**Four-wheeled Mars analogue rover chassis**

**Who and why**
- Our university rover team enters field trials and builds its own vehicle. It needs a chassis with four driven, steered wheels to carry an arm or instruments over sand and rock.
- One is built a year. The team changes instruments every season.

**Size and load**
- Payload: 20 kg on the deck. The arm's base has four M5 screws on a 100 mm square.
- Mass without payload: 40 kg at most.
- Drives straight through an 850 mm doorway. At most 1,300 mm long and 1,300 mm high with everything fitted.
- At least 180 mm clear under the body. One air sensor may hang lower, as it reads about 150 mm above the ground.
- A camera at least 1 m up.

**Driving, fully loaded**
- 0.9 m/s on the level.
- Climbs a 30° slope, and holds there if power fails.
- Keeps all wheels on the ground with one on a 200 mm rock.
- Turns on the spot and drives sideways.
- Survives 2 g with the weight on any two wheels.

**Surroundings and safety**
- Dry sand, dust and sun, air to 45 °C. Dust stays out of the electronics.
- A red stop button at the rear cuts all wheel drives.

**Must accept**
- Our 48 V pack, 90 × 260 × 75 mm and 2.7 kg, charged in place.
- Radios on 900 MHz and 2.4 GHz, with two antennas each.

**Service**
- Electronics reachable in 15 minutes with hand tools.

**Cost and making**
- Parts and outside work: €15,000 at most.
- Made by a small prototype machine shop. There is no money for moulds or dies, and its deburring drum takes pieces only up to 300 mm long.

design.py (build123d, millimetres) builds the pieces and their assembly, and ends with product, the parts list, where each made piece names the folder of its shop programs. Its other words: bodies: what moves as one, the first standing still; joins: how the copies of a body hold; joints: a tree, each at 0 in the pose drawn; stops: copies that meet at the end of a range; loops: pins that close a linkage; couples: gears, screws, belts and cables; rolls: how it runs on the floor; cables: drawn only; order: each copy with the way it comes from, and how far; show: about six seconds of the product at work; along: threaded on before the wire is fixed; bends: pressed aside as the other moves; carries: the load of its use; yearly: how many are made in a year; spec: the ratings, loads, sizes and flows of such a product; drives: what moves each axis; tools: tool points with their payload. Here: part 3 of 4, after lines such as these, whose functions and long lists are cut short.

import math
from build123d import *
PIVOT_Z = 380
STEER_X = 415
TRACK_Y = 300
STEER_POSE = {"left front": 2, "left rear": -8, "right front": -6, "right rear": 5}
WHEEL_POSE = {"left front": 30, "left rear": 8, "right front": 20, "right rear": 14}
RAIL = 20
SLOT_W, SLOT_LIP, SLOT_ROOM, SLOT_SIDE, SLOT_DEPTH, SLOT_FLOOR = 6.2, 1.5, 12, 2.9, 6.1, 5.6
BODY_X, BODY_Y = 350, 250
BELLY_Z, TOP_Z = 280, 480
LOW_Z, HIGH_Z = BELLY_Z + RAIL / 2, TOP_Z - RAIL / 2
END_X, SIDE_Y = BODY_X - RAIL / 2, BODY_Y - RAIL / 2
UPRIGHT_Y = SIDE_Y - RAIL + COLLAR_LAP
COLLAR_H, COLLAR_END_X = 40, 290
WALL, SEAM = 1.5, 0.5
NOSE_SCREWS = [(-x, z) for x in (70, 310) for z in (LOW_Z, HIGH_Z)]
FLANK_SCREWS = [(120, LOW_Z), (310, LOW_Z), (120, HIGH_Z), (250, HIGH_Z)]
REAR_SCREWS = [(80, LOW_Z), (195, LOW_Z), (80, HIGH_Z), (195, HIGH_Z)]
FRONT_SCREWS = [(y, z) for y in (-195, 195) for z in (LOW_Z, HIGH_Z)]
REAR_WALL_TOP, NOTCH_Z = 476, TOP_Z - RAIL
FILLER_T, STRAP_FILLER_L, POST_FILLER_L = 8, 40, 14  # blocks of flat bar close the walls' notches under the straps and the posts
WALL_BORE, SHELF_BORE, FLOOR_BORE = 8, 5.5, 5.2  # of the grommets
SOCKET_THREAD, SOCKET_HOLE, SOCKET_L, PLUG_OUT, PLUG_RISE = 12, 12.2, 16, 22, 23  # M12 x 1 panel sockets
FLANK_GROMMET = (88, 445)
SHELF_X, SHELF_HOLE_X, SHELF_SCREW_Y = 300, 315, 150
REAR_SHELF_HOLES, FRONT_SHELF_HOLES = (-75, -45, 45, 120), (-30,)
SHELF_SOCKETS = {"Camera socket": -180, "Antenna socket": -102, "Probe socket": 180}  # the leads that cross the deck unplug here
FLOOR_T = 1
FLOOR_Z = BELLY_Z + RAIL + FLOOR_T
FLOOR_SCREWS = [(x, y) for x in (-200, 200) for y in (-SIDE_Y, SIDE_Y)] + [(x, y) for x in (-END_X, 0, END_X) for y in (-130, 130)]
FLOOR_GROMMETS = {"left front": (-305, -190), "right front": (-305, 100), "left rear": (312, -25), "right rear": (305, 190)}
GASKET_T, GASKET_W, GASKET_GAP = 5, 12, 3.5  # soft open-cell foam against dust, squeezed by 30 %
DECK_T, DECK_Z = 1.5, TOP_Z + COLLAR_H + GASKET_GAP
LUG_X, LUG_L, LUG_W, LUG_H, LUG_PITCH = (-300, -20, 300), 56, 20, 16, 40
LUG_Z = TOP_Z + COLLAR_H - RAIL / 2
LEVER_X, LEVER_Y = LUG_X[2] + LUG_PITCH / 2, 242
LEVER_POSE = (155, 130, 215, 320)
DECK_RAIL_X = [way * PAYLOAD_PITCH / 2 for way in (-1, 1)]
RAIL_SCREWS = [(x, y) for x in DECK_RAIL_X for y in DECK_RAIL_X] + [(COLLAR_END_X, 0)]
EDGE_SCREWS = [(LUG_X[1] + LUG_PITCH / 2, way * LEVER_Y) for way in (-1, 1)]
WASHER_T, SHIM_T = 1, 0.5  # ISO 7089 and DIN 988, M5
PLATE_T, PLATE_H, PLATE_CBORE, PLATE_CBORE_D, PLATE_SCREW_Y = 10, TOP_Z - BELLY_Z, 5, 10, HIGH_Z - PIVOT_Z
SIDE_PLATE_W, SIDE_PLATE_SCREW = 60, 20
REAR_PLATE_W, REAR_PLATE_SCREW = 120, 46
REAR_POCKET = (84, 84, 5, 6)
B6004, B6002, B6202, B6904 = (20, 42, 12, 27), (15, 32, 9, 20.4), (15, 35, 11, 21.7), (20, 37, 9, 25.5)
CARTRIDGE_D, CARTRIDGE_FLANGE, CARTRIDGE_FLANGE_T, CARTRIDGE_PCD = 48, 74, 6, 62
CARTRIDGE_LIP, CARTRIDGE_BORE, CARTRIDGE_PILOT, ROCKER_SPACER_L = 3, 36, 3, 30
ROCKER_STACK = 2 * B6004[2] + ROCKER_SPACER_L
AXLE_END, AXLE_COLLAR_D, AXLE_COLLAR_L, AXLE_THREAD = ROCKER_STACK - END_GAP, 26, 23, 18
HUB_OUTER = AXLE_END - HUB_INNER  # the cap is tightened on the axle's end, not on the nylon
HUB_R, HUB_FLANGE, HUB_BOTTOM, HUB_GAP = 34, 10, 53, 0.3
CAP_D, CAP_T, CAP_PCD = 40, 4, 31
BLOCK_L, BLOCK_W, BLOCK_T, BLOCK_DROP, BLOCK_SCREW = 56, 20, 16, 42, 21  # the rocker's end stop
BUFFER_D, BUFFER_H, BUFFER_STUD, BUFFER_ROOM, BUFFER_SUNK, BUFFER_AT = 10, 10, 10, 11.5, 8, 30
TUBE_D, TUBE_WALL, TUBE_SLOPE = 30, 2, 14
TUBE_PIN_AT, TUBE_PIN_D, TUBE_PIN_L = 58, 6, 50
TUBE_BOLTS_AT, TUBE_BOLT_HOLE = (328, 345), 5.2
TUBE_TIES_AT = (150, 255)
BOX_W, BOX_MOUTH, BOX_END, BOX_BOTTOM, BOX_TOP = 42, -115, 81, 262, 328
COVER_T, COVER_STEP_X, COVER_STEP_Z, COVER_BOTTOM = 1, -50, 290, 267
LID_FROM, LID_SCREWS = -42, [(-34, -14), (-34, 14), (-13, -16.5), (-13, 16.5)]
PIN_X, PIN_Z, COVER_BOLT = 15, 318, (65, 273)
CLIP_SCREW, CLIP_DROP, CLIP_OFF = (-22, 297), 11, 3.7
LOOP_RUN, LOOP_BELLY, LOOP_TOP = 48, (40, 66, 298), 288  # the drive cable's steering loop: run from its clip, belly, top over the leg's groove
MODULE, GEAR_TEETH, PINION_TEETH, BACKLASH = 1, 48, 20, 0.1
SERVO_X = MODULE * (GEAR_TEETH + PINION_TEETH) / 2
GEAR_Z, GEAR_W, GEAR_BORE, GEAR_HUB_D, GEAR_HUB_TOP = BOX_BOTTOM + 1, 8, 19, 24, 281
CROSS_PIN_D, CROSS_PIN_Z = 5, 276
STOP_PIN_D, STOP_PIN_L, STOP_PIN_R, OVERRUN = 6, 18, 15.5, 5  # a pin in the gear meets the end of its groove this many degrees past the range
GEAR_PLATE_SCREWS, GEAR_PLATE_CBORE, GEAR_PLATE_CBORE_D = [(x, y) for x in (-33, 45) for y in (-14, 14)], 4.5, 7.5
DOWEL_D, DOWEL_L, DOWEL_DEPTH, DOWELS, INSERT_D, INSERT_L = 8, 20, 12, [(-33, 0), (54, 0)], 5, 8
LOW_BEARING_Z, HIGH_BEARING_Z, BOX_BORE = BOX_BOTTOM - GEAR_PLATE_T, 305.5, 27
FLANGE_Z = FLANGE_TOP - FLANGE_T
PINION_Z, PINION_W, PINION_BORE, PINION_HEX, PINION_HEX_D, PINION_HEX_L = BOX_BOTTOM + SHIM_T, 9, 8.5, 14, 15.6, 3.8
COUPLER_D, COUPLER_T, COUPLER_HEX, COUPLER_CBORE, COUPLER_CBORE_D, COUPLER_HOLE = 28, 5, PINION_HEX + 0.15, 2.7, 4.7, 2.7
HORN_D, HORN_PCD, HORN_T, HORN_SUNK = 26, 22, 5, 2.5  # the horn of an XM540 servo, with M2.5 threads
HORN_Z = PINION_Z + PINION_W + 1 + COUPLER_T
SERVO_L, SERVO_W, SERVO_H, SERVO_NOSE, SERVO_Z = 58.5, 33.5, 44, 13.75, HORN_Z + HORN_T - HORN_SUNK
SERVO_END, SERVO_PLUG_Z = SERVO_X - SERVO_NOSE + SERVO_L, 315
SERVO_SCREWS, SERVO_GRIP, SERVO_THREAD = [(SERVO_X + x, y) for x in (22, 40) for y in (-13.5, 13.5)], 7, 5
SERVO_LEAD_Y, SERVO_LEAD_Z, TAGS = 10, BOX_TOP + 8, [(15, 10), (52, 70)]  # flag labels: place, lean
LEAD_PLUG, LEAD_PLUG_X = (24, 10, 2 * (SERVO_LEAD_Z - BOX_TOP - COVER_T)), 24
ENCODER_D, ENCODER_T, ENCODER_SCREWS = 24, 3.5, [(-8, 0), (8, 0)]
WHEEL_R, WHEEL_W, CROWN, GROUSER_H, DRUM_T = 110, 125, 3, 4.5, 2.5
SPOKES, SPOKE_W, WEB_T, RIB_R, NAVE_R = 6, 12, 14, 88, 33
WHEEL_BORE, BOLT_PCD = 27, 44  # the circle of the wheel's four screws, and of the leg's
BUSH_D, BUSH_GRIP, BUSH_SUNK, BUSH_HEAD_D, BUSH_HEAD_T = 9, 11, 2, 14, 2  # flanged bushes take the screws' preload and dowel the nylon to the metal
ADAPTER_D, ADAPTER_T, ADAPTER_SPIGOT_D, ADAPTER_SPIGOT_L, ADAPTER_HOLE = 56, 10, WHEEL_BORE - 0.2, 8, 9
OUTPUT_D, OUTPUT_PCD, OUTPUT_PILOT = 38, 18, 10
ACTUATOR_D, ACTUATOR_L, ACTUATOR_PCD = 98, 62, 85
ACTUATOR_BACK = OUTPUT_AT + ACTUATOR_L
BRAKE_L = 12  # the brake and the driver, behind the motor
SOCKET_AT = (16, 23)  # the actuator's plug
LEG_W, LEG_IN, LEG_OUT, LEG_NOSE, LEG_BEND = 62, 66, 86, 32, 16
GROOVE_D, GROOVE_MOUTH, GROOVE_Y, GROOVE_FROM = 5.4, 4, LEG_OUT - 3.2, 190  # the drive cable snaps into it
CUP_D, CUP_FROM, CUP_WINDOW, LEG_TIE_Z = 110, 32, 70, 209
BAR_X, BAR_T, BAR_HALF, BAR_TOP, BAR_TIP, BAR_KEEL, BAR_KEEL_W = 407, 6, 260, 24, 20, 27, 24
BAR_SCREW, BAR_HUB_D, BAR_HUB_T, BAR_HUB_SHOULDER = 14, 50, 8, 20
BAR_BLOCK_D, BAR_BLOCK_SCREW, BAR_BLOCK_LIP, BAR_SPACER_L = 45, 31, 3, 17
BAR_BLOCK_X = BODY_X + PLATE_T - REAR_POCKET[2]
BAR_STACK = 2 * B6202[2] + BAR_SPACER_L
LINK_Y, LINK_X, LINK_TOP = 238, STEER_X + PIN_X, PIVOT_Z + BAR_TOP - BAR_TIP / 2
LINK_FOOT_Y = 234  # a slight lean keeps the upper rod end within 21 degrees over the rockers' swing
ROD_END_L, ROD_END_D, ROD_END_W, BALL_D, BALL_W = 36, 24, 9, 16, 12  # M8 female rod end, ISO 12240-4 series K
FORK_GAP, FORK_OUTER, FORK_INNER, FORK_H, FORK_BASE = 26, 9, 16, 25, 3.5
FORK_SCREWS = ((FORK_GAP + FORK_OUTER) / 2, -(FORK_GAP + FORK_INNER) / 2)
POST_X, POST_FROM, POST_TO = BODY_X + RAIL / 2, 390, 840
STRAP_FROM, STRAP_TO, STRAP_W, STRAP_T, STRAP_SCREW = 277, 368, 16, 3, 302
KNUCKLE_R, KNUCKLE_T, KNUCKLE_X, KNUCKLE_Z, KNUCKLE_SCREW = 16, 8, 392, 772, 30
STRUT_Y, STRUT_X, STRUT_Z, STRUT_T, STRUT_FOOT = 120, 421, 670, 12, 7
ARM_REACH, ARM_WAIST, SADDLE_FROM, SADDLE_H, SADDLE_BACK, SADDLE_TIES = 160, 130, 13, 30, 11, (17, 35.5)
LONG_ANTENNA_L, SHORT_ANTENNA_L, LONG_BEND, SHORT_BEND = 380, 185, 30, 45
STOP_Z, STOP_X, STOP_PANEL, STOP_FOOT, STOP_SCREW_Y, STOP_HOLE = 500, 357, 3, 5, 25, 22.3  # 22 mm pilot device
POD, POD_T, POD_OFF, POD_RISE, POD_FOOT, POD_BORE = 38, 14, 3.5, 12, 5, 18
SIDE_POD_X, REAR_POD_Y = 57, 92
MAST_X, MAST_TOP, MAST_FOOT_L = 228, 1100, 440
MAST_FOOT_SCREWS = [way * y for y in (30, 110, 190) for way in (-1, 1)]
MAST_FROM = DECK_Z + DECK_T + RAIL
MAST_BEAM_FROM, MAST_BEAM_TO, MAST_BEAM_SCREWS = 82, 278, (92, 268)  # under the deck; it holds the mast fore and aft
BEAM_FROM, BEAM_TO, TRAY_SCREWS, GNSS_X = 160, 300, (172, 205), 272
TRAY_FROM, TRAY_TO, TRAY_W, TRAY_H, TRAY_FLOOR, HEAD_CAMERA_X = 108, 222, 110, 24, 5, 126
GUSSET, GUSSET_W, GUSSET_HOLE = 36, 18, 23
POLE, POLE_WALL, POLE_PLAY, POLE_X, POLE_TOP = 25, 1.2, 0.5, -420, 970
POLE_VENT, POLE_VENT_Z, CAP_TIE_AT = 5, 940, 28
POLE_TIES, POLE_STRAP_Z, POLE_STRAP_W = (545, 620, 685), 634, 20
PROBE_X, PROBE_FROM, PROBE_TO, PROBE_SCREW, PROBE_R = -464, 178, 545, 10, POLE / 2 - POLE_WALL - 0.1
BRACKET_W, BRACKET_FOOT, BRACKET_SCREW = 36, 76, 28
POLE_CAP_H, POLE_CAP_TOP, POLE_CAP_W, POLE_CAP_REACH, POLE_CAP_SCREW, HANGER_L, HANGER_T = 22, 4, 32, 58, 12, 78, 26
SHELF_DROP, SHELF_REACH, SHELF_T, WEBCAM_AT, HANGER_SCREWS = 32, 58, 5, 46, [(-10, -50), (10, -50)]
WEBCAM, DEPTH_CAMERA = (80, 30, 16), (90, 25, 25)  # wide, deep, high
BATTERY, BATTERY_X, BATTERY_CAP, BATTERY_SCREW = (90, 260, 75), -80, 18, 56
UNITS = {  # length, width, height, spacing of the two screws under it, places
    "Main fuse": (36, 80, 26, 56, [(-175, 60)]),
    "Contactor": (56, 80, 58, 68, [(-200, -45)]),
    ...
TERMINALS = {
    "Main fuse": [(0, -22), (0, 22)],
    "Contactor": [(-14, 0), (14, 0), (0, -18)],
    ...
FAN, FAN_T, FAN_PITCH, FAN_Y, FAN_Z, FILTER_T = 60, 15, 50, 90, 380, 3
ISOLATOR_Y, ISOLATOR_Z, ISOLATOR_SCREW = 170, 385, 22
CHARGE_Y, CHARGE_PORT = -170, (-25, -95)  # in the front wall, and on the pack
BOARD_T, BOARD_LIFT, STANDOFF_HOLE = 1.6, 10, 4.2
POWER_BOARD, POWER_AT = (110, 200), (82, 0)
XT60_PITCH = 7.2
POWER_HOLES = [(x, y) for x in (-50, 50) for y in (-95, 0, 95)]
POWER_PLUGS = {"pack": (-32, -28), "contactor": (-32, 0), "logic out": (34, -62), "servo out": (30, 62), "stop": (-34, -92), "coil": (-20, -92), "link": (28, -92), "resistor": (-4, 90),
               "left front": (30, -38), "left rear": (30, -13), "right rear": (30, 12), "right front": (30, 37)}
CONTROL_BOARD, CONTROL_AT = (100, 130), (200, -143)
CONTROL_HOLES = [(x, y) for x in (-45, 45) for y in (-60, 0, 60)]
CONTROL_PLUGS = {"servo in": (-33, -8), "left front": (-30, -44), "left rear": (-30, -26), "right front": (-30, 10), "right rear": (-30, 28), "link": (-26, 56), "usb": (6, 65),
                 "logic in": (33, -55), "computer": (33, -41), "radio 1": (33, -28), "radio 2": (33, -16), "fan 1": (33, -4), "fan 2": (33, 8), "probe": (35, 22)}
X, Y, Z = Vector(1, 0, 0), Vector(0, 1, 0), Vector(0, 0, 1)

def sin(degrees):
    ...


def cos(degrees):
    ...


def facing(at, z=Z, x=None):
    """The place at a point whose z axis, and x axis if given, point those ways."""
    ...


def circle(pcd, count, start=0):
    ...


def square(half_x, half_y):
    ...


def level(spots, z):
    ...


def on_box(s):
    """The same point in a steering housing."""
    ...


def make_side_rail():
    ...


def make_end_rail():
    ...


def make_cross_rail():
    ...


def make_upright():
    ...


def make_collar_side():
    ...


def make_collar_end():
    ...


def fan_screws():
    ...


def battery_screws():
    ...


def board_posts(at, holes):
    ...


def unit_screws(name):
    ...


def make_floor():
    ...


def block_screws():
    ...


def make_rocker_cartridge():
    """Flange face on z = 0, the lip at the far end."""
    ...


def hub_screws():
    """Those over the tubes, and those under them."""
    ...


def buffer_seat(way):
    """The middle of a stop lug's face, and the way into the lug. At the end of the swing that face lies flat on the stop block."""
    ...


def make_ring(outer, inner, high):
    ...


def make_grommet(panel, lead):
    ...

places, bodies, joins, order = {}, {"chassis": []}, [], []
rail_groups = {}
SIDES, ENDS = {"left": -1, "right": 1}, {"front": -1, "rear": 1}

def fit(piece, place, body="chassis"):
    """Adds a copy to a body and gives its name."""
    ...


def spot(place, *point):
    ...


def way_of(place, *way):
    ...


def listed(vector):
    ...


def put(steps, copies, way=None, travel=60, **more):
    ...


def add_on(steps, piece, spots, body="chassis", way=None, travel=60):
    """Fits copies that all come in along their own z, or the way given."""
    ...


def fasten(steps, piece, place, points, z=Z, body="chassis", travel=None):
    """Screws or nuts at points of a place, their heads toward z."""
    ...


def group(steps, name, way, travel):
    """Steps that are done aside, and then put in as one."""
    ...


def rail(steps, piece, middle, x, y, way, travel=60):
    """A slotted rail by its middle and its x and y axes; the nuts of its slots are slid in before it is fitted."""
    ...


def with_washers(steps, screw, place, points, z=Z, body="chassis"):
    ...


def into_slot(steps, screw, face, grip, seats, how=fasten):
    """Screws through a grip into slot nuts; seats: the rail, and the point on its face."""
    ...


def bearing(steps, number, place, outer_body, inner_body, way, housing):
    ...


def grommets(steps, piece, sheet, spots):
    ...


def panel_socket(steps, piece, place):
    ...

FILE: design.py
def bushed(steps, place, z, body):
    """Four flanged bushes and their screws, into nylon that lies against metal at z."""
    seats = level(circle(BOLT_PCD, 4, 45), z - BUSH_GRIP)
    add_on(steps, "Clamp bush", [place * facing(p, -Z) for p in seats], body, travel=90)
    fasten(steps, "Button screw M5x22", place, [Vector(p) - Z * BUSH_HEAD_T for p in seats], -Z, body, 90)


WORLD = Location()
SEAT = RAIL / 2 - SLOT_DEPTH  # a frame screw bears this far from the middle of its rail


# Frame
side_rails, end_rails, cross_rails = {}, {}, {}


def frame_ring(steps, z, outward):
    cross_rails[z] = rail(steps, "Cross rail", (0, 0, z), X, Z, None)
    for s in SIDES.values():
        side_rails[s, z] = rail(steps, "Side rail", (0, s * SIDE_Y, z), Y * s, Z, Y * s)
        fasten(steps, "Cap screw M5x25", WORLD, [(0, s * (SIDE_Y + SEAT), z)], Y * s)
    for e in ENDS.values():
        end_rails[e, z] = rail(steps, "End rail", (e * END_X, 0, z), X * e, outward, X * e)
        corner_screws = [(e * (END_X + SEAT), s * SIDE_Y, z) for s in SIDES.values()]
        if (e, z) != (1, HIGH_Z):  # the screws of the posts close these two corners
            fasten(steps, "Cap screw M5x25", WORLD, corner_screws, X * e)


frame_ring(order, LOW_Z, -Z)
steps = group(order, "floor", Z, 60)
put(steps, floor := fit("Floor", Pos(0, 0, FLOOR_Z - FLOOR_T)))
posts = board_posts(POWER_AT, POWER_HOLES) + board_posts(CONTROL_AT, CONTROL_HOLES)
joins.extend([copy, floor, "press"] for copy in add_on(steps, "Board standoff", [Pos(x, y, FLOOR_Z - FLOOR_T) for x, y in posts], way=-Z, travel=30))
grommets(steps, "Floor grommet", floor, [Pos(x, y, FLOOR_Z - FLOOR_T) for x, y in FLOOR_GROMMETS.values()])
under = lambda x, y: side_rails[y // SIDE_Y, LOW_Z] if abs(y) == SIDE_Y else end_rails[x // END_X, LOW_Z] if x else cross_rails[LOW_Z]
into_slot(order, "Button screw M5x6", Z, FLOOR_T, [(under(x, y), (x, y, BELLY_Z + RAIL)) for x, y in FLOOR_SCREWS])
add_on(order, "Upright", [Pos(x, y, BELLY_Z + RAIL) for x, y in square(END_X, UPRIGHT_Y)])
fasten(order, "Cap screw M5x25", WORLD, level(square(END_X, UPRIGHT_Y), LOW_Z - SEAT), -Z)
frame_ring(group(order, "top ring", Z, 60), HIGH_Z, Z)

steps, collar_z = group(order, "collar", Z, 60), TOP_Z + COLLAR_H / 2
collar_ends = [rail(steps, "Collar end", (e * COLLAR_END_X, 0, collar_z), X, Z, Z) for e in ENDS.values()]
collar_sides = {}
for s in SIDES.values():
    collar_sides[s] = rail(steps, "Collar side", (0, s * UPRIGHT_Y, collar_z), Y * s, Z, Y * s)
    fasten(steps, "Cap screw M5x25", WORLD, [(x, s * (UPRIGHT_Y + SEAT), collar_z + z) for x, z in square(COLLAR_END_X, RAIL / 2)], Y * s)
fasten(order, "Cap screw M5x65", WORLD, level(square(END_X, UPRIGHT_Y), LUG_Z + SEAT))

# Pivot plates with their bearings
axles, stop_blocks = {}, {}
for side, s in SIDES.items():
    rocker, out = f"{side} rocker", Y * s
    plate_at = facing((0, s * BODY_Y, PIVOT_Z), out, X * -s)
    steps = group(order, f"{side} pivot", out, 120)
    put(steps, cartridge := fit("Rocker cartridge", plate_at * Rot(180, 0, 0)))
    rings = [bearing(steps, 6004, plate_at * Pos(0, 0, CARTRIDGE_PILOT - ROCKER_STACK), "chassis", rocker, out, cartridge)]
    add_on(steps, "Rocker spacer", [plate_at * Pos(0, 0, CARTRIDGE_PILOT - ROCKER_STACK + B6004[2])])
    add_on(steps, "Axle sleeve", [plate_at * Pos(0, 0, CARTRIDGE_PILOT - ROCKER_STACK + B6004[2])], rocker)
    rings.append(bearing(steps, 6004, plate_at * Pos(0, 0, CARTRIDGE_PILOT - B6004[2]), "chassis", rocker, out, cartridge))
    add_on(steps, "Side plate", [plate_at])
    fasten(steps, "Cap screw M5x14", plate_at, level(circle(CARTRIDGE_PCD, 4, 45), -CARTRIDGE_FLANGE_T), -Z, travel=70)
    stop_blocks[side], = add_on(steps, "Stop block", [block_at := plate_at * Pos(0, -BLOCK_DROP, PLATE_T)])
    fasten(steps, "Button screw M5x25", block_at, block_screws())
    axles[side], = add_on(steps, "Rocker axle", [plate_at * Pos(0, 0, CARTRIDGE_PILOT + AXLE_COLLAR_L / 2)], rocker, travel=90)
    joins.extend([ring, axles[side], "press"] for ring in rings)
    add_on(steps, "Wide washer M8", [plate_at * facing((0, 0, CARTRIDGE_PILOT - ROCKER_STACK), -Z)], rocker)
    fasten(steps, "Cap screw M8x16", plate_at, [(0, 0, CARTRIDGE_PILOT - ROCKER_STACK - 2)], -Z, rocker)
    into_slot(order, "Cap screw M5x10", out, PLATE_T - PLATE_CBORE,
              [(side_rails[s, z], (e * SIDE_PLATE_SCREW, s * BODY_Y, z)) for e in ENDS.values() for z in (LOW_Z, HIGH_Z)])

plate_at, block_at, bar_at = (facing((x, 0, PIVOT_Z), X, Y) for x in (BODY_X, BAR_BLOCK_X, BAR_X))
steps = group(order, "rear pivot", X, 60)
put(steps, bar_block := fit("Bar block", block_at))
rings = [bearing(steps, 6202, block_at * Pos(0, 0, BAR_STACK - B6202[2]), "chassis", "bar", -X, bar_block)]
add_on(steps, "Bar spacer", [block_at * Pos(0, 0, B6202[2])], way=-X)
add_on(steps, "Bar sleeve", [block_at * Pos(0, 0, B6202[2])], "bar", -X)
rings.append(bearing(steps, 6202, block_at, "chassis", "bar", -X, bar_block))
add_on(steps, "Rear plate", [plate_at], way=-X)
fasten(steps, "Button screw M5x18", block_at, level(square(BAR_BLOCK_SCREW, BAR_BLOCK_SCREW), REAR_POCKET[2]), travel=70)
fasten(steps, "Lock nut M5", plate_at, level(square(BAR_BLOCK_SCREW, BAR_BLOCK_SCREW), 0), -Z)
bar_hub, = add_on(steps, "Bar hub", [bar_at], "bar", travel=80)
joins.extend([ring, bar_hub, "press"] for ring in rings)
add_on(steps, "Wide washer M6", [block_at * facing((0, 0, 0), -Z)], "bar")
fasten(steps, "Cap screw M6x14", block_at, [(0, 0, -1.6)], -Z, "bar")
into_slot(order, "Cap screw M5x10", X, PLATE_T - PLATE_CBORE,
          [(end_rails[1, z], (BODY_X, s * REAR_PLATE_SCREW, z)) for s in SIDES.values() for z in (LOW_Z, HIGH_Z)])

# Rear posts, walls and shelves
rear_posts = {}

for side, s in SIDES.items():
    rear_posts[s] = rail(order, "Post", (POST_X, s * SIDE_Y, (POST_FROM + POST_TO) / 2), X, Y, X)
    fasten(order, "Cap screw M5x45", WORLD, [(POST_X + SEAT, s * SIDE_Y, HIGH_Z)], X)
    joins.append([*add_on(order, "Post filler", [Pos(BODY_X + FILLER_T / 2, s * SIDE_Y, POST_FROM - POST_FILLER_L)], way=X), rear_posts[s], "glue"])
    add_on(order, "Strap filler", [facing(under_rail := (STRAP_FROM + STRAP_FILLER_L / 2, s * SIDE_Y, NOTCH_Z), -Z, X)], travel=30)
    into_slot(order, "Button screw M5x12", -Z, FILLER_T, [(side_rails[s, HIGH_Z], under_rail)])
    add_on(order, "Post strap", [facing((0, s * BODY_Y + STRAP_T * (s > 0), HIGH_Z), -Y, X)], way=Y * s)
    into_slot(order, "Button screw M5x8", Y * s, STRAP_T, [(side_rails[s, HIGH_Z], (STRAP_SCREW, s * BODY_Y, HIGH_Z)), (rear_posts[s], (POST_X, s * BODY_Y, HIGH_Z))])
    wall_at = facing((0, s * BODY_Y + WALL * (s > 0), 0), -Y, X)
    nose, = add_on(order, "Nose wall", [wall_at], way=Y * s)
    joins.append([*add_on(order, "Nose cheek", [Pos(0, s * WALL, 0) * wall_at], way=Y * s), nose, "glue"])
    flank, = add_on(order, "Flank wall", [wall_at], way=Y * s)
    grommets(order, "Wall grommet", flank, [facing((FLANK_GROMMET[0], s * BODY_Y, FLANK_GROMMET[1]), Y * s)])
    into_slot(order, "Black screw M3x6", Y * s, WALL, [(side_rails[s, z], (x, s * BODY_Y, z)) for x, z in NOSE_SCREWS + FLANK_SCREWS])
    add_on(order, "Rear wall", [facing((BODY_X + WALL * (s < 0), 0, 0), X * s, Y * s)], way=X, travel=80)
    into_slot(order, "Black screw M3x6", X, WALL, [(end_rails[1, z], (BODY_X, s * y, z)) for y, z in REAR_SCREWS])

front_at = facing((-BODY_X, 0, 0), X, Y)
steps = group(order, "front wall", -X, 150)
put(steps, fit("Front wall", front_at * Pos(0, 0, -WALL)))
add_on(steps, "Fan", [front_at * Pos(y, FAN_Z, 0) for y in (-FAN_Y, FAN_Y)])
add_on(steps, "Fan filter", [front_at * facing((y, FAN_Z, -WALL), -Z, X) for y in (-FAN_Y, FAN_Y)])
fasten(steps, "Button screw M4x25", front_at, level(fan_screws(), -WALL - FILTER_T), -Z)
fasten(steps, "Lock nut M4", front_at, level(fan_screws(), FAN_T))
add_on(steps, "Isolator", [isolator_at := front_at * Pos(ISOLATOR_Y, ISOLATOR_Z, 0)])
fasten(steps, "Button screw M4x10", isolator_at, [(0, way * ISOLATOR_SCREW, -WALL) for way in (-1, 1)], -Z, travel=50)
panel_socket(steps, "Charge socket", charge_at := front_at * facing((CHARGE_Y, ISOLATOR_Z, -WALL), -Z, X))
into_slot(order, "Black screw M3x6", -X, WALL, [(end_rails[-1, z], (-BODY_X, y, z)) for y, z in FRONT_SCREWS])

for end, e in ENDS.items():
    shelf_at = facing((0, 0, TOP_Z), Z, X * e)
    put(steps := group(order, f"{end} shelf", Z, 60), cover := fit(f"{end.title()} shelf", shelf_at))
    grommets(steps, "Shelf grommet", cover, [shelf_at * Pos(SHELF_HOLE_X, y, 0) for y in (REAR_SHELF_HOLES if e > 0 else FRONT_SHELF_HOLES)])
    for piece, y in SHELF_SOCKETS.items() if e > 0 else ():
        panel_socket(steps, piece, shelf_at * Pos(SHELF_HOLE_X, y, WALL))
    into_slot(order, "Black screw M3x6", Z, WALL, [(end_rails[e, HIGH_Z], (e * END_X, s * SHELF_SCREW_Y, TOP_Z)) for s in SIDES.values()])


# Corners: steering housing, leg, wheel drive and wheel
corners = {}


def build_corner(steps, side, end):
    s, e, name, rocker = SIDES[side], ENDS[end], f"{side} {end}", f"{side} rocker"
    leg, wheel, pinion, turn = f"{name} leg", f"{name} wheel", f"{name} pinion", STEER_POSE[name]
    box_at = facing((e * STEER_X, s * TRACK_Y, 0), Z, X * e)
    shaft_at = box_at * Rot(0, 0, turn)
    horn_at = box_at * Pos(SERVO_X, 0, HORN_Z) * Rot(0, 0, 180 / PINION_TEETH - turn * GEAR_TEETH / PINION_TEETH)
    leg_at = facing(box_at.position, Z, X * -s) * Rot(0, 0, turn)
    drive_at = leg_at * facing((0, 0, WHEEL_R), Y, X)
    wheel_at = drive_at * Rot(0, 0, WHEEL_POSE[name])
    inboard, outer = way_of(leg_at, 0, 1, 0), Y * (s * e)

    put(steps, housing := fit("Steering housing" if s == e else "Mirrored housing", box_at, rocker))
    joins.extend([copy, housing, "press"] for copy in add_on(steps, "Insert M4x8", [box_at * facing(p, -Z) for p in level(GEAR_PLATE_SCREWS, BOX_BOTTOM)], rocker, travel=20))

    # The gears are built on their plate, where the press can back the bearing's inner ring
    gears, plate_at, pinion_at = group(steps, f"{name} gears", -Z, 90), box_at * Pos(0, 0, LOW_BEARING_Z), horn_at * Pos(0, 0, PINION_Z - HORN_Z)
    put(gears, plate := fit("Gear plate", plate_at, rocker))
    joins.extend([copy, plate, "press"] for copy in add_on(gears, "Hardened dowel", [plate_at * Pos(x, y, 0) for x, y in DOWELS + [(SERVO_X, 0)]], rocker))
    ring = bearing(gears, 6904, plate_at, rocker, leg, -Z, plate)
    shaft, = add_on(gears, "Steering shaft", [shaft_at], leg, -Z, 90)
    put(pinned := group(gears, f"{name} gear", Z, 70), gear := fit("Steering gear", shaft_at, leg))
    stop_pin, = add_on(pinned, "Stop pin", [shaft_at * Pos(-STOP_PIN_R, 0, GEAR_Z)], leg)
    cross_pin, = add_on(gears, "Cross pin", [shaft_at * facing((0, -GEAR_HUB_D / 2, CROSS_PIN_Z), Y)], leg)
    add_on(gears, "Thrust shim", [box_at * Pos(SERVO_X, 0, BOX_BOTTOM)], rocker)
    put(running := group(gears, f"{name} pinion", Z, 40), driver := fit("Steering pinion", pinion_at, pinion))
    needles, = add_on(running, "Needle bearing", [pinion_at], pinion, -Z, 20)
    joins.extend([[ring, shaft, "press"], [stop_pin, gear, "press"], [cross_pin, gear, "press"], [needles, driver, "press"]])
    fasten(steps, "Cap screw M4x12", plate_at, level(GEAR_PLATE_SCREWS, GEAR_PLATE_CBORE), -Z, rocker)

    # The upper bearing is pressed in by its outer ring and slips over the shaft; the end screw clamps it there
    bearing(steps, 6002, box_at * Pos(0, 0, HIGH_BEARING_Z), rocker, leg, Z, housing)
    add_on(steps, "Wide washer M6", [washer_at := shaft_at * Pos(0, 0, HIGH_BEARING_Z + B6002[2])], leg)
    add_on(steps, "Magnet screw", [washer_at * Pos(0, 0, 1.6)], leg)

    # The coupler centres the servo on the pinion before its screws are tightened
    put(drive := group(steps, f"{name} servo", Z, 90), servo := [fit("Servo case", box_at, rocker), fit("Servo horn", horn_at, pinion)])
    add_on(drive, "Horn coupler", [horn_at * Pos(0, 0, -COUPLER_T)], pinion, -Z)
    fasten(drive, "Cap screw M2.5x6", horn_at, level(circle(HORN_PCD, 4, 45), COUPLER_CBORE - COUPLER_T), -Z, pinion)
    add_on(steps, "Wide washer M2.5", [box_at * facing(p, -Z) for p in level(SERVO_SCREWS, SERVO_Z - SERVO_GRIP)], rocker, travel=30)
    fasten(steps, "Cap screw M2.5x12", box_at, level(SERVO_SCREWS, SERVO_Z - SERVO_GRIP - 0.8), -Z, rocker, 40)
    joins.append([*add_on(steps, "Housing end", [box_at * facing((BOX_END, 0, 0), X, Y)], rocker), housing, "glue"])
    add_on(steps, f"{end.title()} housing cover", [box_at * facing(outer * (BOX_W / 2) + Y * (COVER_T * (s * e > 0)), -Y, X)], rocker, Y * s)
    head, nut = outer * (BOX_W / 2 + COVER_T), outer * (-BOX_W / 2)
    for screw, lock, (x, z) in [("Cap screw M4x50", "Lock nut M4", COVER_BOLT)] + [("Button screw M6x55", "Lock nut M6", (PIN_X, PIN_Z))] * (e < 0):
        fasten(steps, screw, box_at, [head + (x, 0, z)], outer, rocker)
        fasten(steps, lock, box_at, [nut + (x, 0, z)], -outer, rocker)
    add_on(steps, "Loop clip", [loop_clip_at := box_at * facing(nut + (CLIP_SCREW[0], 0, CLIP_SCREW[1]), -outer, X * (s * e))], rocker)
    fasten(steps, "Tapping screw 2.9x9.5", loop_clip_at, [(0, 0, 1)], Z, rocker)
    put(lid := group(steps, f"{name} lid", Z, 40), top := fit("Housing lid", lid_at := box_at * Pos(0, 0, BOX_TOP), rocker))
    add_on(lid, "Steering encoder", [lid_at], rocker, -Z, 20)
    fasten(lid, "Cap screw M2.5x4", lid_at, level(ENCODER_SCREWS, COVER_T), Z, rocker)
    fasten(steps, "Tapping screw 2.9x9.5", box_at, level(LID_SCREWS, BOX_TOP + COVER_T), Z, rocker)

    strut, = add_on(steps, "Leg", [leg_at], leg, -Z)
    bushed(steps, leg_at, FLANGE_Z, leg)
    put(steps, actuator := [fit("Actuator case", drive_at, leg), fit("Actuator output", wheel_at, wheel)], -inboard, 140)
    fasten(steps, "Black screw M4x12", drive_at, level(circle(ACTUATOR_PCD, 6), LEG_OUT - 2.5), Z, leg)
    add_on(steps, "Hub adapter", [wheel_at * Pos(0, 0, WEB_T / 2)], wheel, -inboard, 80)
    fasten(steps, "Cap screw M4x25", wheel_at, level(circle(OUTPUT_PCD, 6), WEB_T / 2 - ADAPTER_SPIGOT_L), -Z, wheel, 70)
    tyre, = add_on(steps, "Wheel", [wheel_at], wheel, -inboard, 130)
    bushed(steps, wheel_at, WEB_T / 2, wheel)
    put(steps, tie := fit("Leg tie", leg_at * Pos(0, 0, LEG_TIE_Z), leg), in_place="tied")
    joins.append([tie, strut, "tie"])
    corners[name] = dict(s=s, e=e, rocker=rocker, box_at=box_at, leg_at=leg_at, servo=servo, actuator=actuator, gears=[driver, gear], wheel=tyre, lid=top, loop_clip_at=loop_clip_at)
    return box_at, head, nut, outer


# Rockers
hubs, buffers = {}, {}
for side, s in SIDES.items():
    rocker, out, pivot = f"{side} rocker", Y * s, Vector(0, s * TRACK_Y, PIVOT_Z)
    outer_at, inner_at = facing(pivot, out, X * -s), facing(pivot, -out, X * s)
    steps = group(order, rocker, out, 260)
    put(steps, inner := fit("Hub inner", inner_at, rocker))
    hubs[side], tubes = inner, {}
    buffers[side] = [add_on(steps, "Rubber buffer", [inner_at * facing(at + into * BUFFER_SUNK, -into)], rocker, travel=22)[0] for at, into in map(buffer_seat, (-1, 1))]
    for end, e in ENDS.items():
        tube_at = facing(pivot, (e * cos(TUBE_SLOPE), 0, -sin(TUBE_SLOPE)), (e * sin(TUBE_SLOPE), 0, cos(TUBE_SLOPE)))
        pinned = group(steps, f"{side} {end} tube", out, 60)
        put(pinned, tube := fit("Rocker tube", tube_at, rocker))
        pin, = add_on(pinned, "Tube pin", [tube_at * facing((-TUBE_PIN_L / 2, 0, TUBE_PIN_AT), X)], rocker)
        joins.append([pin, tube, "press"])
        tubes[end] = tube, tube_at
    add_on(steps, "Hub outer", [outer_at], rocker)
    for screw, row, head_at, nut_at in zip(("Button screw M4x40", "Button screw M4x25"), hub_screws(), (inner_at, outer_at), (outer_at, inner_at)):
        fasten(steps, screw, head_at, level(row, HUB_FLANGE), Z, rocker, 60)
        fasten(steps, "Lock nut M4", nut_at, level(row, HUB_FLANGE), Z, rocker, 40)
    for end, (tube, tube_at) in tubes.items():
        box_at, head, nut, across = build_corner(group(steps, f"{side} {end} corner", way_of(tube_at, 0, 0, 1), 120), side, end)
        first, second = (Vector(on_box(at)[0], 0, on_box(at)[1]) for at in TUBE_BOLTS_AT)
        fasten(steps, "Cap screw M5x55", box_at, [head + first, head + second], across, rocker)
        clip_at = box_at * facing(nut + second, -across, X * (s * ENDS[end]))
        add_on(steps, "Cable clip", [clip_at], rocker)
        fasten(steps, "Lock nut M5", box_at, [nut + first, nut + second - across], -across, rocker)
        ties = [fit("Tube tie", tube_at * Pos(0, 0, at), rocker) for at in TUBE_TIES_AT]
        put(steps, ties, in_place="tied")
        joins.extend([tie, tube, "tie"] for tie in ties)
        corners[f"{side} {end}"].update(tube_at=tube_at, clip_at=clip_at)
    add_on(order, "Rocker cap", [outer_at * Pos(0, 0, HUB_OUTER)], rocker)
    fasten(order, "Tapping screw 2.9x13", outer_at, level(circle(CAP_PCD, 4, 45), HUB_OUTER + CAP_T), Z, rocker)
    fasten(order, "Cap screw M8x20", outer_at, [(0, 0, HUB_OUTER + CAP_T)], Z, rocker)

# Differential bar and links
steps = group(order, "bar", X, 60)
put(steps, fit("Differential bar", bar_at, "bar"))
forks = [facing((BAR_X + BAR_T, s * LINK_Y, LINK_TOP), X, Y * s) for s in SIDES.values()]
add_on(steps, "Bar fork", forks, "bar")
fasten(steps, "Button screw M4x14", WORLD, [spot(fork, x, 0, -BAR_T) for fork in forks for x in FORK_SCREWS], -X, "bar")
fasten(order, "Cap screw M4x14", bar_at, level(square(BAR_SCREW, BAR_SCREW), BAR_T), Z, "bar")
add_on(order, "Wide washer M6", [bar_at * Pos(0, 0, BAR_T)], "bar")
fasten(order, "Cap screw M6x14", bar_at, [(0, 0, BAR_T + 1.6)], Z, "bar")
for side, s in SIDES.items():
    link, rocker, out = f"{side} link", f"{side} rocker", Y * s
    top, bottom = Vector(LINK_X, s * LINK_Y, LINK_TOP), Vector(LINK_X, s * LINK_FOOT_Y, PIN_Z)
    up = (top - bottom).normalized()
    steps = group(order, link, X, 60)
    put(steps, fit("Link stud", facing((top + bottom) / 2 + up * 16, up, X), link))
    add_on(steps, "Thin nut M8", [facing(bottom + up * ROD_END_L, up, X)], link)
    for eye, way, body in ((top, up, "bar"), (bottom, -up, rocker)):
        put(steps, [fit("Rod end", facing(eye, way, X), link), fit("Rod end ball", facing(eye, Y), body)], way, 60)
        for across in (Y, -Y):
            add_on(steps, "Cone spacer", [facing(eye + across * (BALL_W / 2), across)], body)
    fasten(order, "Link screw M6x45", WORLD, [top + out * (FORK_GAP / 2 + FORK_OUTER)], out, "bar")
    add_on(order, "Link standoff", [facing(bottom + out * (FORK_GAP / 2), out)], rocker, (X + Z).normalized(), 40)
    fasten(order, "Link screw M6x110", WORLD, [(LINK_X, s * (TRACK_Y + BOX_W / 2 + COVER_T), PIN_Z)], out, rocker)
    fasten(order, "Lock nut M6", WORLD, [bottom - out * (FORK_GAP / 2)], -out, rocker)

tags = [fit("Cable tag", corners["left rear"]["box_at"] * Pos(x, -SERVO_LEAD_Y, SERVO_LEAD_Z) * Rot(lean, 0, 0), "left rocker") for x, lean in TAGS]
plug_at = corners["left front"]["box_at"] * Pos(LEAD_PLUG_X, -SERVO_LEAD_Y, SERVO_LEAD_Z)
joins.append([*add_on(order, "Lead plug", [plug_at], "left rocker", travel=30), corners["left front"]["lid"], "glue"])  # on an adhesive pad

# Electronics bay
DROP = TOP_Z + COLLAR_H - BELLY_Z
for name, unit in UNITS.items():
    add_on(order, name, [Pos(x, y, FLOOR_Z) for x, y in unit[4]], travel=DROP)
    fasten(order, "Button screw M4x8", WORLD, level(unit_screws(name), FLOOR_Z - FLOOR_T), -Z, travel=50)
BOARD_Z = FLOOR_Z - FLOOR_T + BOARD_LIFT
for name, at, holes in (("Power board", POWER_AT, POWER_HOLES), ("Control board", CONTROL_AT, CONTROL_HOLES)):
    add_on(order, name, [Pos(*at, BOARD_Z)], travel=DROP)
    fasten(order, "Cap screw M3x8", WORLD, level(board_posts(at, holes), BOARD_Z + BOARD_T), travel=DROP)
add_on(order, "Battery", [Pos(BATTERY_X, 0, FLOOR_Z)], travel=DROP)
add_on(order, "Battery cap", [facing((BATTERY_X, s * BATTERY[1] / 2, FLOOR_Z), Z, X * s) for s in SIDES.values()], travel=DROP)
fasten(order, "Button screw M4x14", WORLD, level(battery_screws(), FLOOR_Z + 5), travel=DROP)
fasten(order, "Lock nut M4", WORLD, level(battery_screws(), FLOOR_Z - FLOOR_T), -Z, travel=50)

# The two rails that carry the payload
deck_rails = {}
for x in DECK_RAIL_X:
    deck_rails[x] = rail(order, "Deck rail", (x, 0, collar_z), X, Z, Z)
for s in SIDES.values():
    fasten(order, "Cap screw M5x25", WORLD, [(x, s * (UPRIGHT_Y + SEAT), collar_z + z) for x, z in square(DECK_RAIL_X[1], RAIL / 2)], Y * s)

# Stop button and small cameras
stop_at = facing((STOP_X + STOP_PANEL, 0, STOP_Z), X, Y)
steps = group(order, "stop button", Z, 60)
put(steps, fit("Stop bracket", Pos(END_X, 0, TOP_Z + WALL)))
put(steps, [fit("Stop bezel", stop_at), fit("Stop mushroom", stop_at)], X, 40)
add_on(steps, "Stop contact", [stop_at], way=-X)
into_slot(order, "Button screw M5x12", Z, STOP_FOOT + WALL, [(end_rails[1, HIGH_Z], (END_X, s * STOP_SCREW_Y, TOP_Z)) for s in SIDES.values()])
pods = {"rear": ("Rear camera pod", end_rails[1, HIGH_Z], Vector(END_X, REAR_POD_Y, TOP_Z), X, WALL, "Button screw M5x12"),
        **{side: ("Side camera pod", side_rails[s, HIGH_Z], Vector(SIDE_POD_X, s * SIDE_Y, TOP_Z), Y * s, 0, "Button screw M5x10") for side, s in SIDES.items()}}
for piece, under_it, at, out, lift, screw in pods.values():
    pod, = add_on(order, piece, [pod_at := facing(at + Z * lift, Z, out)])
    into_slot(order, screw, Z, POD_FOOT + lift, [(under_it, at)])
    joins.append([*add_on(order, "Pod camera", [pod_at * facing((RAIL / 2 + POD_OFF + POD_T - 1, 0, POD_RISE), X)]), pod, "glue"])

# Antennas
antenna_plugs = {}
for side, s in SIDES.items():
    for band, piece, knuckle, antenna, drop, bend, screw, grip, seat in (
            ("900 MHz", "Post knuckle", (KNUCKLE_X, s * SIDE_Y, KNUCKLE_Z), "Long antenna", 14, LONG_BEND, "Button screw M5x10", 5,
             (rear_posts[s], (BODY_X + RAIL, s * SIDE_Y, KNUCKLE_Z + KNUCKLE_SCREW))),
            ("2.4 GHz", "Antenna strut", (STRUT_X, s * STRUT_Y, STRUT_Z), "Short antenna", 6, SHORT_BEND, "Button screw M5x12", STRUT_FOOT,
             (end_rails[1, HIGH_Z], (BODY_X, s * STRUT_Y, HIGH_Z)))):
        knuckle_at = facing(knuckle, -Y, X)
        add_on(order, piece, [knuckle_at * Pos(0, 0, -KNUCKLE_T) * Rot(0, 0, -90 * (piece == "Antenna strut"))], way=X, travel=40)
        into_slot(order, screw, X, grip, [seat])
        arm, = add_on(order, "Antenna arm", [knuckle_at], travel=30)
        fasten(order, "Button screw M4x22", knuckle_at, [(0, 0, KNUCKLE_T)])
        fasten(order, "Lock nut M4", knuckle_at, [(0, 0, -KNUCKLE_T)], -Z)
        elbow = spot(knuckle_at, ARM_REACH, SADDLE_FROM - drop, KNUCKLE_T / 2)
        rod, = add_on(order, antenna, [Pos(elbow)], way=X, travel=40)
        put(order, ties := [fit("Antenna tie", Pos(spot(knuckle_at, ARM_REACH, y, KNUCKLE_T / 2))) for y in SADDLE_TIES], in_place="tied")
        joins.extend([tie, held, "tie"] for tie in ties for held in (arm, rod))
        antenna_plugs[band, side] = elbow, Vector(-sin(bend), 0, -cos(bend))

# Front pole with its camera, and a fixed probe that reads the air 150 above the ground
steps, pole_at, probe_at = group(order, "front pole", -X, 120), Pos(POLE_X, 0, POLE_TOP), Pos(PROBE_X, 0, 0)
put(steps, pole := fit("Front pole", Pos(POLE_X, 0, 0)))
add_on(steps, "Pole bracket", [Pos(0, 0, z) for z in (LOW_Z, HIGH_Z)], way=-Z, travel=260)
add_on(steps, "Probe tube", [probe_at], way=-Z, travel=320)
cross = [(x, z) for x in (POLE_X, PROBE_X) for z in (LOW_Z, HIGH_Z)]
fasten(steps, "Button screw M4x45", WORLD, [(x, -BRACKET_W / 2, z) for x, z in cross], -Y)
fasten(steps, "Lock nut M4", WORLD, [(x, BRACKET_W / 2, z) for x, z in cross], Y)
add_on(steps, "Probe head", [probe_at * Pos(0, 0, PROBE_TO)])
add_on(steps, "Probe tip", [probe_at * Pos(0, 0, PROBE_FROM)], way=-Z)
fasten(steps, "Cap screw M3x8", probe_at, [(0, POLE / 2, z) for z in (PROBE_FROM + PROBE_SCREW, PROBE_TO - PROBE_SCREW)], Y)
pole_cap, = add_on(steps, "Pole cap", [pole_at], travel=120)
put(steps, tie := fit("Cap tie", pole_at * facing((-CAP_TIE_AT, 0, 0), X, Z)), in_place="tied")
joins.append([tie, pole_cap, "tie"])
fasten(steps, "Button screw M4x40", pole_at, [(0, -POLE_CAP_W / 2, -POLE_CAP_SCREW)], -Y)
fasten(steps, "Lock nut M4", pole_at, [(0, POLE_CAP_W / 2, -POLE_CAP_SCREW)], Y)
add_on(steps, "Webcam shelf", [shelf_at := pole_at * Pos(-POLE_CAP_REACH, 0, 0)], way=-X)
fasten(steps, "Tapping screw 2.9x13", shelf_at, [(-4, y, z) for y, z in HANGER_SCREWS], -X, travel=70)
add_on(steps, "Front camera", [webcam_at := shelf_at * Pos(-WEBCAM_AT, 0, -SHELF_DROP)])
add_on(steps, "Tripod screw", [webcam_at * facing((0, 0, -SHELF_T), -Z)], travel=50)
put(steps, ties := [fit("Pole tie", Pos(POLE_X, 0, z)) for z in POLE_TIES] + [fit("Pole strap", Pos(POLE_X, 0, POLE_STRAP_Z))], in_place="tied")
joins.extend([tie, pole, "tie"] for tie in ties)
into_slot(order, "Cap screw M5x10", -X, 5, [(end_rails[-1, z], (-BODY_X, s * BRACKET_SCREW, z)) for s in SIDES.values() for z in (LOW_Z, HIGH_Z)])

# Deck with the main mast
for side, s in SIDES.items():
    face = s * (UPRIGHT_Y + RAIL / 2)
    lugs = add_on(order, "Deck lug", [facing((x, face, LUG_Z), Z, X * s) for x in LUG_X], way=Y * s)
    into_slot(order, "Button screw M5x25", Y * s, LUG_W, [(collar_sides[s], (x, face, LUG_Z)) for x in LUG_X])
    held = [-LEVER_X, EDGE_SCREWS[0][0], LEVER_X]
    rests = [at for x in LUG_X for way in (-1, 1) if (at := x + way * LUG_PITCH / 2) not in held]
    add_on(order, "Shim", [Pos(x, s * LEVER_Y, LUG_Z + LUG_H / 2) for x in rests])
    fasten(order, "Cap screw M5x20", WORLD, [(x, s * LEVER_Y, LUG_Z + LUG_H / 2 + SHIM_T) for x in rests])  # the deck rests on their heads
    spacers = add_on(order, "Deck spacer", [Pos(x, s * LEVER_Y, LUG_Z + LUG_H / 2) for x in held])
    joins.extend([spacer, lug, "glue"] for spacer, lug in zip(spacers, lugs))  # bonded, so that they stay when the deck is off
rail_seats = [(deck_rails.get(x, collar_ends[1]), (x, y, TOP_Z + COLLAR_H)) for x, y in RAIL_SCREWS]
spacers = add_on(order, "Rail spacer", [Pos(point) for _, point in rail_seats])
joins.extend([spacer, name, "glue"] for spacer, (name, _) in zip(spacers, rail_seats))
gasket, = add_on(order, "Deck gasket", [Pos(0, 0, TOP_Z + COLLAR_H)])
joins.extend([gasket, name, "glue"] for name in [*collar_sides.values(), *collar_ends])  # by its adhesive back

steps = group(order, "deck", Z, 400)
put(steps, deck := fit("Deck", Pos(0, 0, DECK_Z)))
foot = rail(steps, "Mast foot", (MAST_X, 0, MAST_FROM - RAIL / 2), X, Z, Z)
into_slot(steps, "Button screw M5x8", -Z, DECK_T, [(foot, (MAST_X, y, DECK_Z + DECK_T)) for y in MAST_FOOT_SCREWS], with_washers)
mast_beam = rail(steps, "Mast beam", ((MAST_BEAM_FROM + MAST_BEAM_TO) / 2, 0, DECK_Z - RAIL / 2), -Z, Y, -Z)
into_slot(steps, "Button screw M5x8", Z, DECK_T, [(mast_beam, (x, 0, DECK_Z)) for x in MAST_BEAM_SCREWS], with_washers)
mast = rail(steps, "Main mast", (MAST_X, 0, (MAST_FROM + MAST_TOP) / 2), X, Y, Z)
fasten(steps, "Cap screw M5x45", WORLD, [(MAST_X, 0, DECK_Z - RAIL / 2 - SEAT)], -Z)
for s in SIDES.values():
    add_on(steps, "Corner bracket", [facing((MAST_X, s * RAIL / 2, MAST_FROM), Z, Y * s)], way=Y * s)
    into_slot(steps, "Cap screw M5x10", Z, 5, [(foot, (MAST_X, s * (RAIL / 2 + GUSSET_HOLE), MAST_FROM))])
    into_slot(steps, "Cap screw M5x10", Y * s, 5, [(mast, (MAST_X, s * RAIL / 2, MAST_FROM + GUSSET_HOLE))])
beam = rail(steps, "Head beam", ((BEAM_FROM + BEAM_TO) / 2, 0, MAST_TOP + RAIL / 2), Z, -Y, Z)
fasten(steps, "Cap screw M5x25", WORLD, [(MAST_X, 0, MAST_TOP + RAIL / 2 + SEAT)])
add_on(steps, "Corner bracket", [facing((MAST_X + RAIL / 2, 0, MAST_TOP), -Z, X)], way=X)
into_slot(steps, "Cap screw M5x10", -Z, 5, [(beam, (MAST_X + RAIL / 2 + GUSSET_HOLE, 0, MAST_TOP))])
into_slot(steps, "Cap screw M5x10", X, 5, [(mast, (MAST_X + RAIL / 2, 0, MAST_TOP - GUSSET_HOLE))])
add_on(steps, "Head tray", [tray_at := Pos(0, 0, MAST_TOP + RAIL)])
into_slot(steps, "Button screw M5x10", Z, TRAY_FLOOR, [(beam, (x, 0, MAST_TOP + RAIL)) for x in TRAY_SCREWS])
add_on(steps, "Depth camera", [tray_at * Pos(HEAD_CAMERA_X, 0, TRAY_FLOOR)])
add_on(steps, "Tripod screw", [tray_at * facing((HEAD_CAMERA_X, 0, 0), -Z)], travel=50)
rail_groups[beam][0][1]["put"].append(fit("Slot nut M5", tray_at * Pos(GNSS_X, 0, 0)))
add_on(steps, "Position antenna", [tray_at * Pos(GNSS_X, 0, 0)])
add_on(order, "Clamp lever", [Pos(x, y, DECK_Z + DECK_T) * Rot(0, 0, turn) for (x, y), turn in zip(square(LEVER_X, LEVER_Y), LEVER_POSE)])
into_slot(order, "Button screw M5x10", Z, GASKET_GAP + DECK_T, rail_seats)
fasten(order, "Button screw M5x25", WORLD, level(EDGE_SCREWS, DECK_Z + DECK_T))
put(order, tags, in_place="tied")  # they are folded round the lead and stuck


# ---------------------------------------------------------------- cables
def cable(d, finish, *corners_of_run, bend=12):
    """A cable along straight runs, with round bends of up to so many diameters. Each corner is a point on the chassis, or (body, point)."""
    run = [(c[0], Vector(c[1])) if isinstance(c, tuple) and isinstance(c[0], str) else ("chassis", Vector(c)) for c in corners_of_run]
    ways = [(b - a).normalized() for (_, a), (_, b) in zip(run, run[1:])]
    lengths = [(b - a).length for (_, a), (_, b) in zip(run, run[1:])]
    need = [0, *(math.tan(math.radians(u.get_angle(v)) / 2) for u, v in zip(ways, ways[1:])), 0]
    room = [length / max(a + b, 1e-6) for length, a, b in zip(lengths, need, need[1:])]
    through = [(*run[0], ways[0])]
    for k in range(1, len(run) - 1):
        back = need[k] * min(room[k - 1], room[k], bend * d)
        through += [(run[k][0], run[k][1] - ways[k - 1] * back, ways[k - 1]), (run[k][0], run[k][1] + ways[k] * back, ways[k])]
    through.append((*run[-1], ways[-1]))
    kept = [a for a, b in zip(through, through[1:]) if (b[1] - a[1]).length > (0.2 if a[0] == b[0] else d)] + through[-1:]
    return {"d": d, "finish": finish, "through": [[body, listed(p), listed(way)] for body, p, way in kept]}


def terminal(name, k, copy=0):
    (x, y), (u, v) = UNITS[name][4][copy], TERMINALS[name][k]
    return Vector(x + u, y + v, FLOOR_Z + UNITS[name][2] + 6)


def power(plug, shift=0):
    return Vector(POWER_AT[0] + POWER_PLUGS[plug][0], POWER_AT[1] + POWER_PLUGS[plug][1] + shift, BOARD_Z + BOARD_T)


def control(plug):
    return Vector(CONTROL_AT[0] + CONTROL_PLUGS[plug][0], CONTROL_AT[1] + CONTROL_PLUGS[plug][1], BOARD_Z + BOARD_T)


def over(point, z):
    return Vector(point[0], point[1], z) if isinstance(point, tuple) else Vector(point.X, point.Y, z)


def arch(d, finish, a, b, z):
    return cable(d, finish, a, over(a, z), over(b, z), b)


def from_shelf(y, target, z, e=1, shift=0):
    """Down through a grommet of a shelf to a terminal."""
    at = (e * SHELF_HOLE_X, y + shift)
    return [over(at, TOP_Z + 24), over(at, z), over(target, z), target]


def to_socket(piece):
    """Into the angled plug on a socket of the rear shelf."""
    end = Vector(SHELF_HOLE_X + PLUG_OUT, SHELF_SOCKETS[piece], TOP_Z + WALL + PLUG_RISE)
    return [end + (35, 0, 45), end + X * 35, end]


def from_socket(piece, d, target, z):
    at = (SHELF_HOLE_X, SHELF_SOCKETS[piece])
    return cable(d, BLACK, over(at, TOP_Z + WALL - SOCKET_L), over(at, z), over(target, z), target)


BLACK, RED, GREY, TAN = "black rubber", "red plastic", "grey plastic", "#b9a48a plastic"
plus, minus = (Vector(BATTERY_X, y, FLOOR_Z + BATTERY[2] + 6) for y in (40, -40))
switch_in, switch_out = (spot(isolator_at, x, 0, 46) for x in (12, -12))
cables = [
    arch(6, RED, plus, terminal("Main fuse", 0), 420),
    cable(6, RED, terminal("Main fuse", 1), over(terminal("Main fuse", 1), ISOLATOR_Z), switch_in + X * 90, switch_in),
    cable(6, RED, switch_out, switch_out + X * 45, (-220, 110, 445), over(power("pack", XT60_PITCH / 2), 445), power("pack", XT60_PITCH / 2)),
    arch(6, BLACK, minus, power("pack", -XT60_PITCH / 2), 414),
    arch(6, RED, power("contactor", -XT60_PITCH / 2), terminal("Contactor", 0), 436),

    arch(6, RED, terminal("Contactor", 1), power("contactor", XT60_PITCH / 2), 426),
    arch(3, BLACK, terminal("Contactor", 2), power("coil"), 400),
    arch(4, RED, power("resistor"), terminal("Brake resistor", 0), 384),
    cable(4.5, RED, inlet := spot(charge_at, 0, 0, -SOCKET_L), inlet + X * 50, over(inlet + X * 110, 425), over(port := Vector(BATTERY_X + CHARGE_PORT[0], CHARGE_PORT[1], plus.Z), 425), port),
    arch(4.5, RED, power("servo out"), terminal("Converter", 0, 1), 400),
    arch(4.5, RED, terminal("Converter", 1, 1), control("servo in"), 446),
    arch(4, RED, power("logic out"), terminal("Converter", 0), 392),
    arch(4, RED, terminal("Converter", 1), control("logic in"), 408),
    arch(3, GREY, control("link"), power("link"), 350),
    cable(3.5, BLACK, usb := control("usb") + Z * 6, usb + Y * 30, over(usb + Y * 30, 392), over(terminal("Computer", 0), 392), terminal("Computer", 0)),
    arch(3.5, RED, control("computer"), terminal("Computer", 5), 385),
    arch(3, GREY, terminal("Inertial sensor", 0), terminal("Computer", 1), 395),
    arch(3, GREY, terminal("Position receiver", 0), terminal("Computer", 6), 385),
    cable(3.5, BLACK, spot(stop_at, 0, 0, -28), (310, 0, STOP_Z), (308, -25, TOP_Z + 26), *from_shelf(-45, power("stop"), 430)),
    cable(3, BLACK, (END_X + RAIL / 2 + POD_OFF + 3.5, REAR_POD_Y, TOP_Z + WALL + POD_RISE), (335, REAR_POD_Y, TOP_Z + WALL + POD_RISE), (SHELF_HOLE_X, REAR_POD_Y + 6, TOP_Z + 24),
          *from_shelf(120, terminal("Computer", 11), 410)),
    cable(4, BLACK, (HEAD_CAMERA_X + 12.5, -30, MAST_TOP + RAIL + 18), (175, -30, MAST_TOP + RAIL + 18), (215, -30, MAST_TOP + RAIL + 40), (285, -45, MAST_TOP + RAIL + 40), (300, -70, 800),
          *to_socket("Camera socket")),
    from_socket("Camera socket", 4, terminal("Computer", 4), 420),
    cable(3, BLACK, (GNSS_X + 23, 0, MAST_TOP + RAIL + 4), (325, 0, MAST_TOP + RAIL + 4), (330, 5, 990), (365, 10, 900), (320, 10, 760), (365, 0, 640),
          *to_socket("Antenna socket")),
    from_socket("Antenna socket", 3, terminal("Position receiver", 1), 436),
    cable(4, BLACK, spot(webcam_at, WEBCAM[1] / 2, 24, WEBCAM[2] / 2), spot(webcam_at, 90, 24, WEBCAM[2] / 2), (POLE_X + 4, 18, 870), (POLE_X + 16, 16, 800),
          (POLE_X + 15.5, 0, 750), (POLE_X + 15.5, 0, 535), (POLE_X + 30, 30, TOP_Z + 24),
          *from_shelf(30, terminal("Computer", 7), 430, -1), bend=5),
    cable(3, BLACK, (PROBE_X + 6, 0, PROBE_FROM + 20), (PROBE_X + 6, 0, PROBE_TO - 20)),
    cable(3, BLACK, (PROBE_X, 0, PROBE_TO + 98), (PROBE_X, 0, PROBE_TO + 112), (PROBE_X + 15, 25, PROBE_TO + 112), (POLE_X + 10, 22, 606), (-230, 130, DECK_Z + 5), (190, 230, DECK_Z + 5),
          (270, 230, DECK_Z + 5), (335, 195, DECK_Z + 8), (375, 180, DECK_Z + 8), *to_socket("Probe socket")[1:]),
    from_socket("Probe socket", 3, control("probe"), 445),
]
for k, (side, s) in enumerate(SIDES.items()):
    fan, lens = Vector(FAN_T - BODY_X, s * FAN_Y, FAN_Z), Vector(SIDE_POD_X, s * (BODY_Y + POD_OFF + 3.5), TOP_Z + POD_RISE)
    (hole_x, hole_z), port = (FLANK_GROMMET[0], FLANK_GROMMET[1] + 2.1), terminal("Computer", 2 + 6 * k)
    cables += [
        cable(2.5, RED, fan, fan + X * 25, (-280, s * FAN_Y, 436), over(control(f"fan {k + 1}"), 436), control(f"fan {k + 1}")),
        arch(3, RED, control(f"radio {k + 1}"), terminal("Radio", 0, k), 400),
        arch(4, GREY, terminal("Radio", 1, k), terminal("Computer", 9 + k), 390),
        cable(3, BLACK, lens, lens - Y * s * 18, (92, s * (BODY_Y - 11), lens.Z), (100, s * (BODY_Y + 10), lens.Z), (hole_x + 4, s * (BODY_Y + 26), 474), (hole_x, s * (BODY_Y + 24), hole_z),
              (hole_x, s * 160, hole_z), over(port, hole_z), port)]
    for radio, band in enumerate(("900 MHz", "2.4 GHz")):
        elbow, down = antenna_plugs[band, side]
        shift, y = 1.3 * (2 * radio - 1), (-75, 45)[k]
        cables.append(cable(2.5, TAN, elbow + down * 30, elbow + down * 60, (400, s * 55 + shift, 530), (350, y + shift, TOP_Z + 24),
                            *from_shelf(y, terminal("Radio", 2 + k, radio), 420, shift=shift)))

# A drive cable is held by its grommet, two clips and the leg's groove and tie; its loops hang free, but go with the nearest body here
# The steering loop starts beside the steering axis and stays inside the circle that the leg sweeps; 155 of cable lie free between the clip and the groove
for name, c in corners.items():
    s, e, rocker, leg = c["s"], c["e"], c["rocker"], f"{name} leg"
    clip, loop_clip = (spot(c[at], 0, -CLIP_DROP, CLIP_OFF) for at in ("clip_at", "loop_clip_at"))
    way_out, on_leg, inside = FLOOR_GROMMETS[name], lambda *p: (leg, spot(c["leg_at"], *p)), lambda x, y, z: (rocker, spot(c["box_at"], x, -s * e * y, z))
    plug, socket = ACTUATOR_BACK + BRAKE_L + 4, (SOCKET_AT[0], WHEEL_R + SOCKET_AT[1])
    slack = [over(way_out, 250), (e * 215, s * 235, 250)] if s == e else [over(way_out, 225), (e * 290, s * 200, 215), (rocker, (e * 272, clip.Y, 210))]
    cables.append(cable(5, BLACK, power(name), over(power(name), 405), over(way_out, 405), *slack,
                        (rocker, clip - X * e * 55), (rocker, loop_clip + X * e * LOOP_RUN), inside(*LOOP_BELLY), on_leg(0, GROOVE_Y, LOOP_TOP),
                        on_leg(0, GROOVE_Y, GROOVE_FROM + 6), on_leg(socket[0], plug + 28, 160), on_leg(socket[0], plug + 28, socket[1]), on_leg(socket[0], plug, socket[1]), bend=8))
    (hole_x, hole_z), under_tube = (FLANK_GROMMET[0], FLANK_GROMMET[1] - 0.9), lambda at: (rocker, spot(c["tube_at"], -TUBE_D / 2 - 2.2, 0, at))
    flank = s * e * (1 if name == "left rear" else -1)
    on_housing = lambda x, y, z: (rocker, spot(c["box_at"], x, flank * y, z))
    loop = ([(30, s * 272, 400), (rocker, (-10, s * 270, 425)), (rocker, (-70, s * 272, 400)), (rocker, (-110, s * 274, 325))] if e < 0 else [(rocker, (70, s * 270, 380)), (rocker, (95, s * 272, 325))])
    lead = [control(name), over(control(name), hole_z), (hole_x + e * 1.9, s * 170, hole_z), (hole_x + e * 1.9, s * 272, hole_z), (hole_x - 5, s * 272, 395), *loop,
            under_tube(128), under_tube(275), on_housing(-125, 32, 282), on_housing(-60, 34, 290), on_housing(-45, 32, SERVO_LEAD_Z), on_housing(-10, SERVO_LEAD_Y, SERVO_LEAD_Z)]
    tail = [on_housing(100, SERVO_LEAD_Y, SERVO_LEAD_Z), on_housing(100, 0, SERVO_PLUG_Z), on_housing(SERVO_END - 2, 0, SERVO_PLUG_Z)]
    into, out_of = ((rocker, spot(plug_at, way * LEAD_PLUG[0] / 2, 0, 0)) for way in (-1, 1))
    cables += [cable(3.5, BLACK, *run, bend=5) for run in ([lead + [into], [out_of] + tail] if name == "left front" else [lead + tail])]
    cables.append(cable(2.5, GREY, *[on_housing(x, 0, SERVO_Z + SERVO_H + 1.8) for x in (ENCODER_D / 2, SERVO_X + 6)]))


def copies(name, shape):
    return [place * shape for place in places[name]]


if __name__ == "__main__":
    assembly = Compound(children=[
        *copies("Cross rail", make_cross_rail()),  # Cross rail
        *copies("Side rail", make_side_rail()),  # Side rail
        *copies("End rail", make_end_rail()),  # End rail
        *copies("Floor", make_floor()),  # Floor
        *copies("Board standoff", make_ring(4.2, 3, BOARD_LIFT)),  # Board standoff
        *copies("Floor grommet", make_grommet(FLOOR_T, FLOOR_BORE)),  # Floor grommet
        *copies("Upright", make_upright()),  # Upright
        *copies("Collar end", make_collar_end()),  # Collar end
        *copies("Collar side", make_collar_side()),  # Collar side
        *copies("Rocker cartridge", make_rocker_cartridge()),  # Rocker cartridge
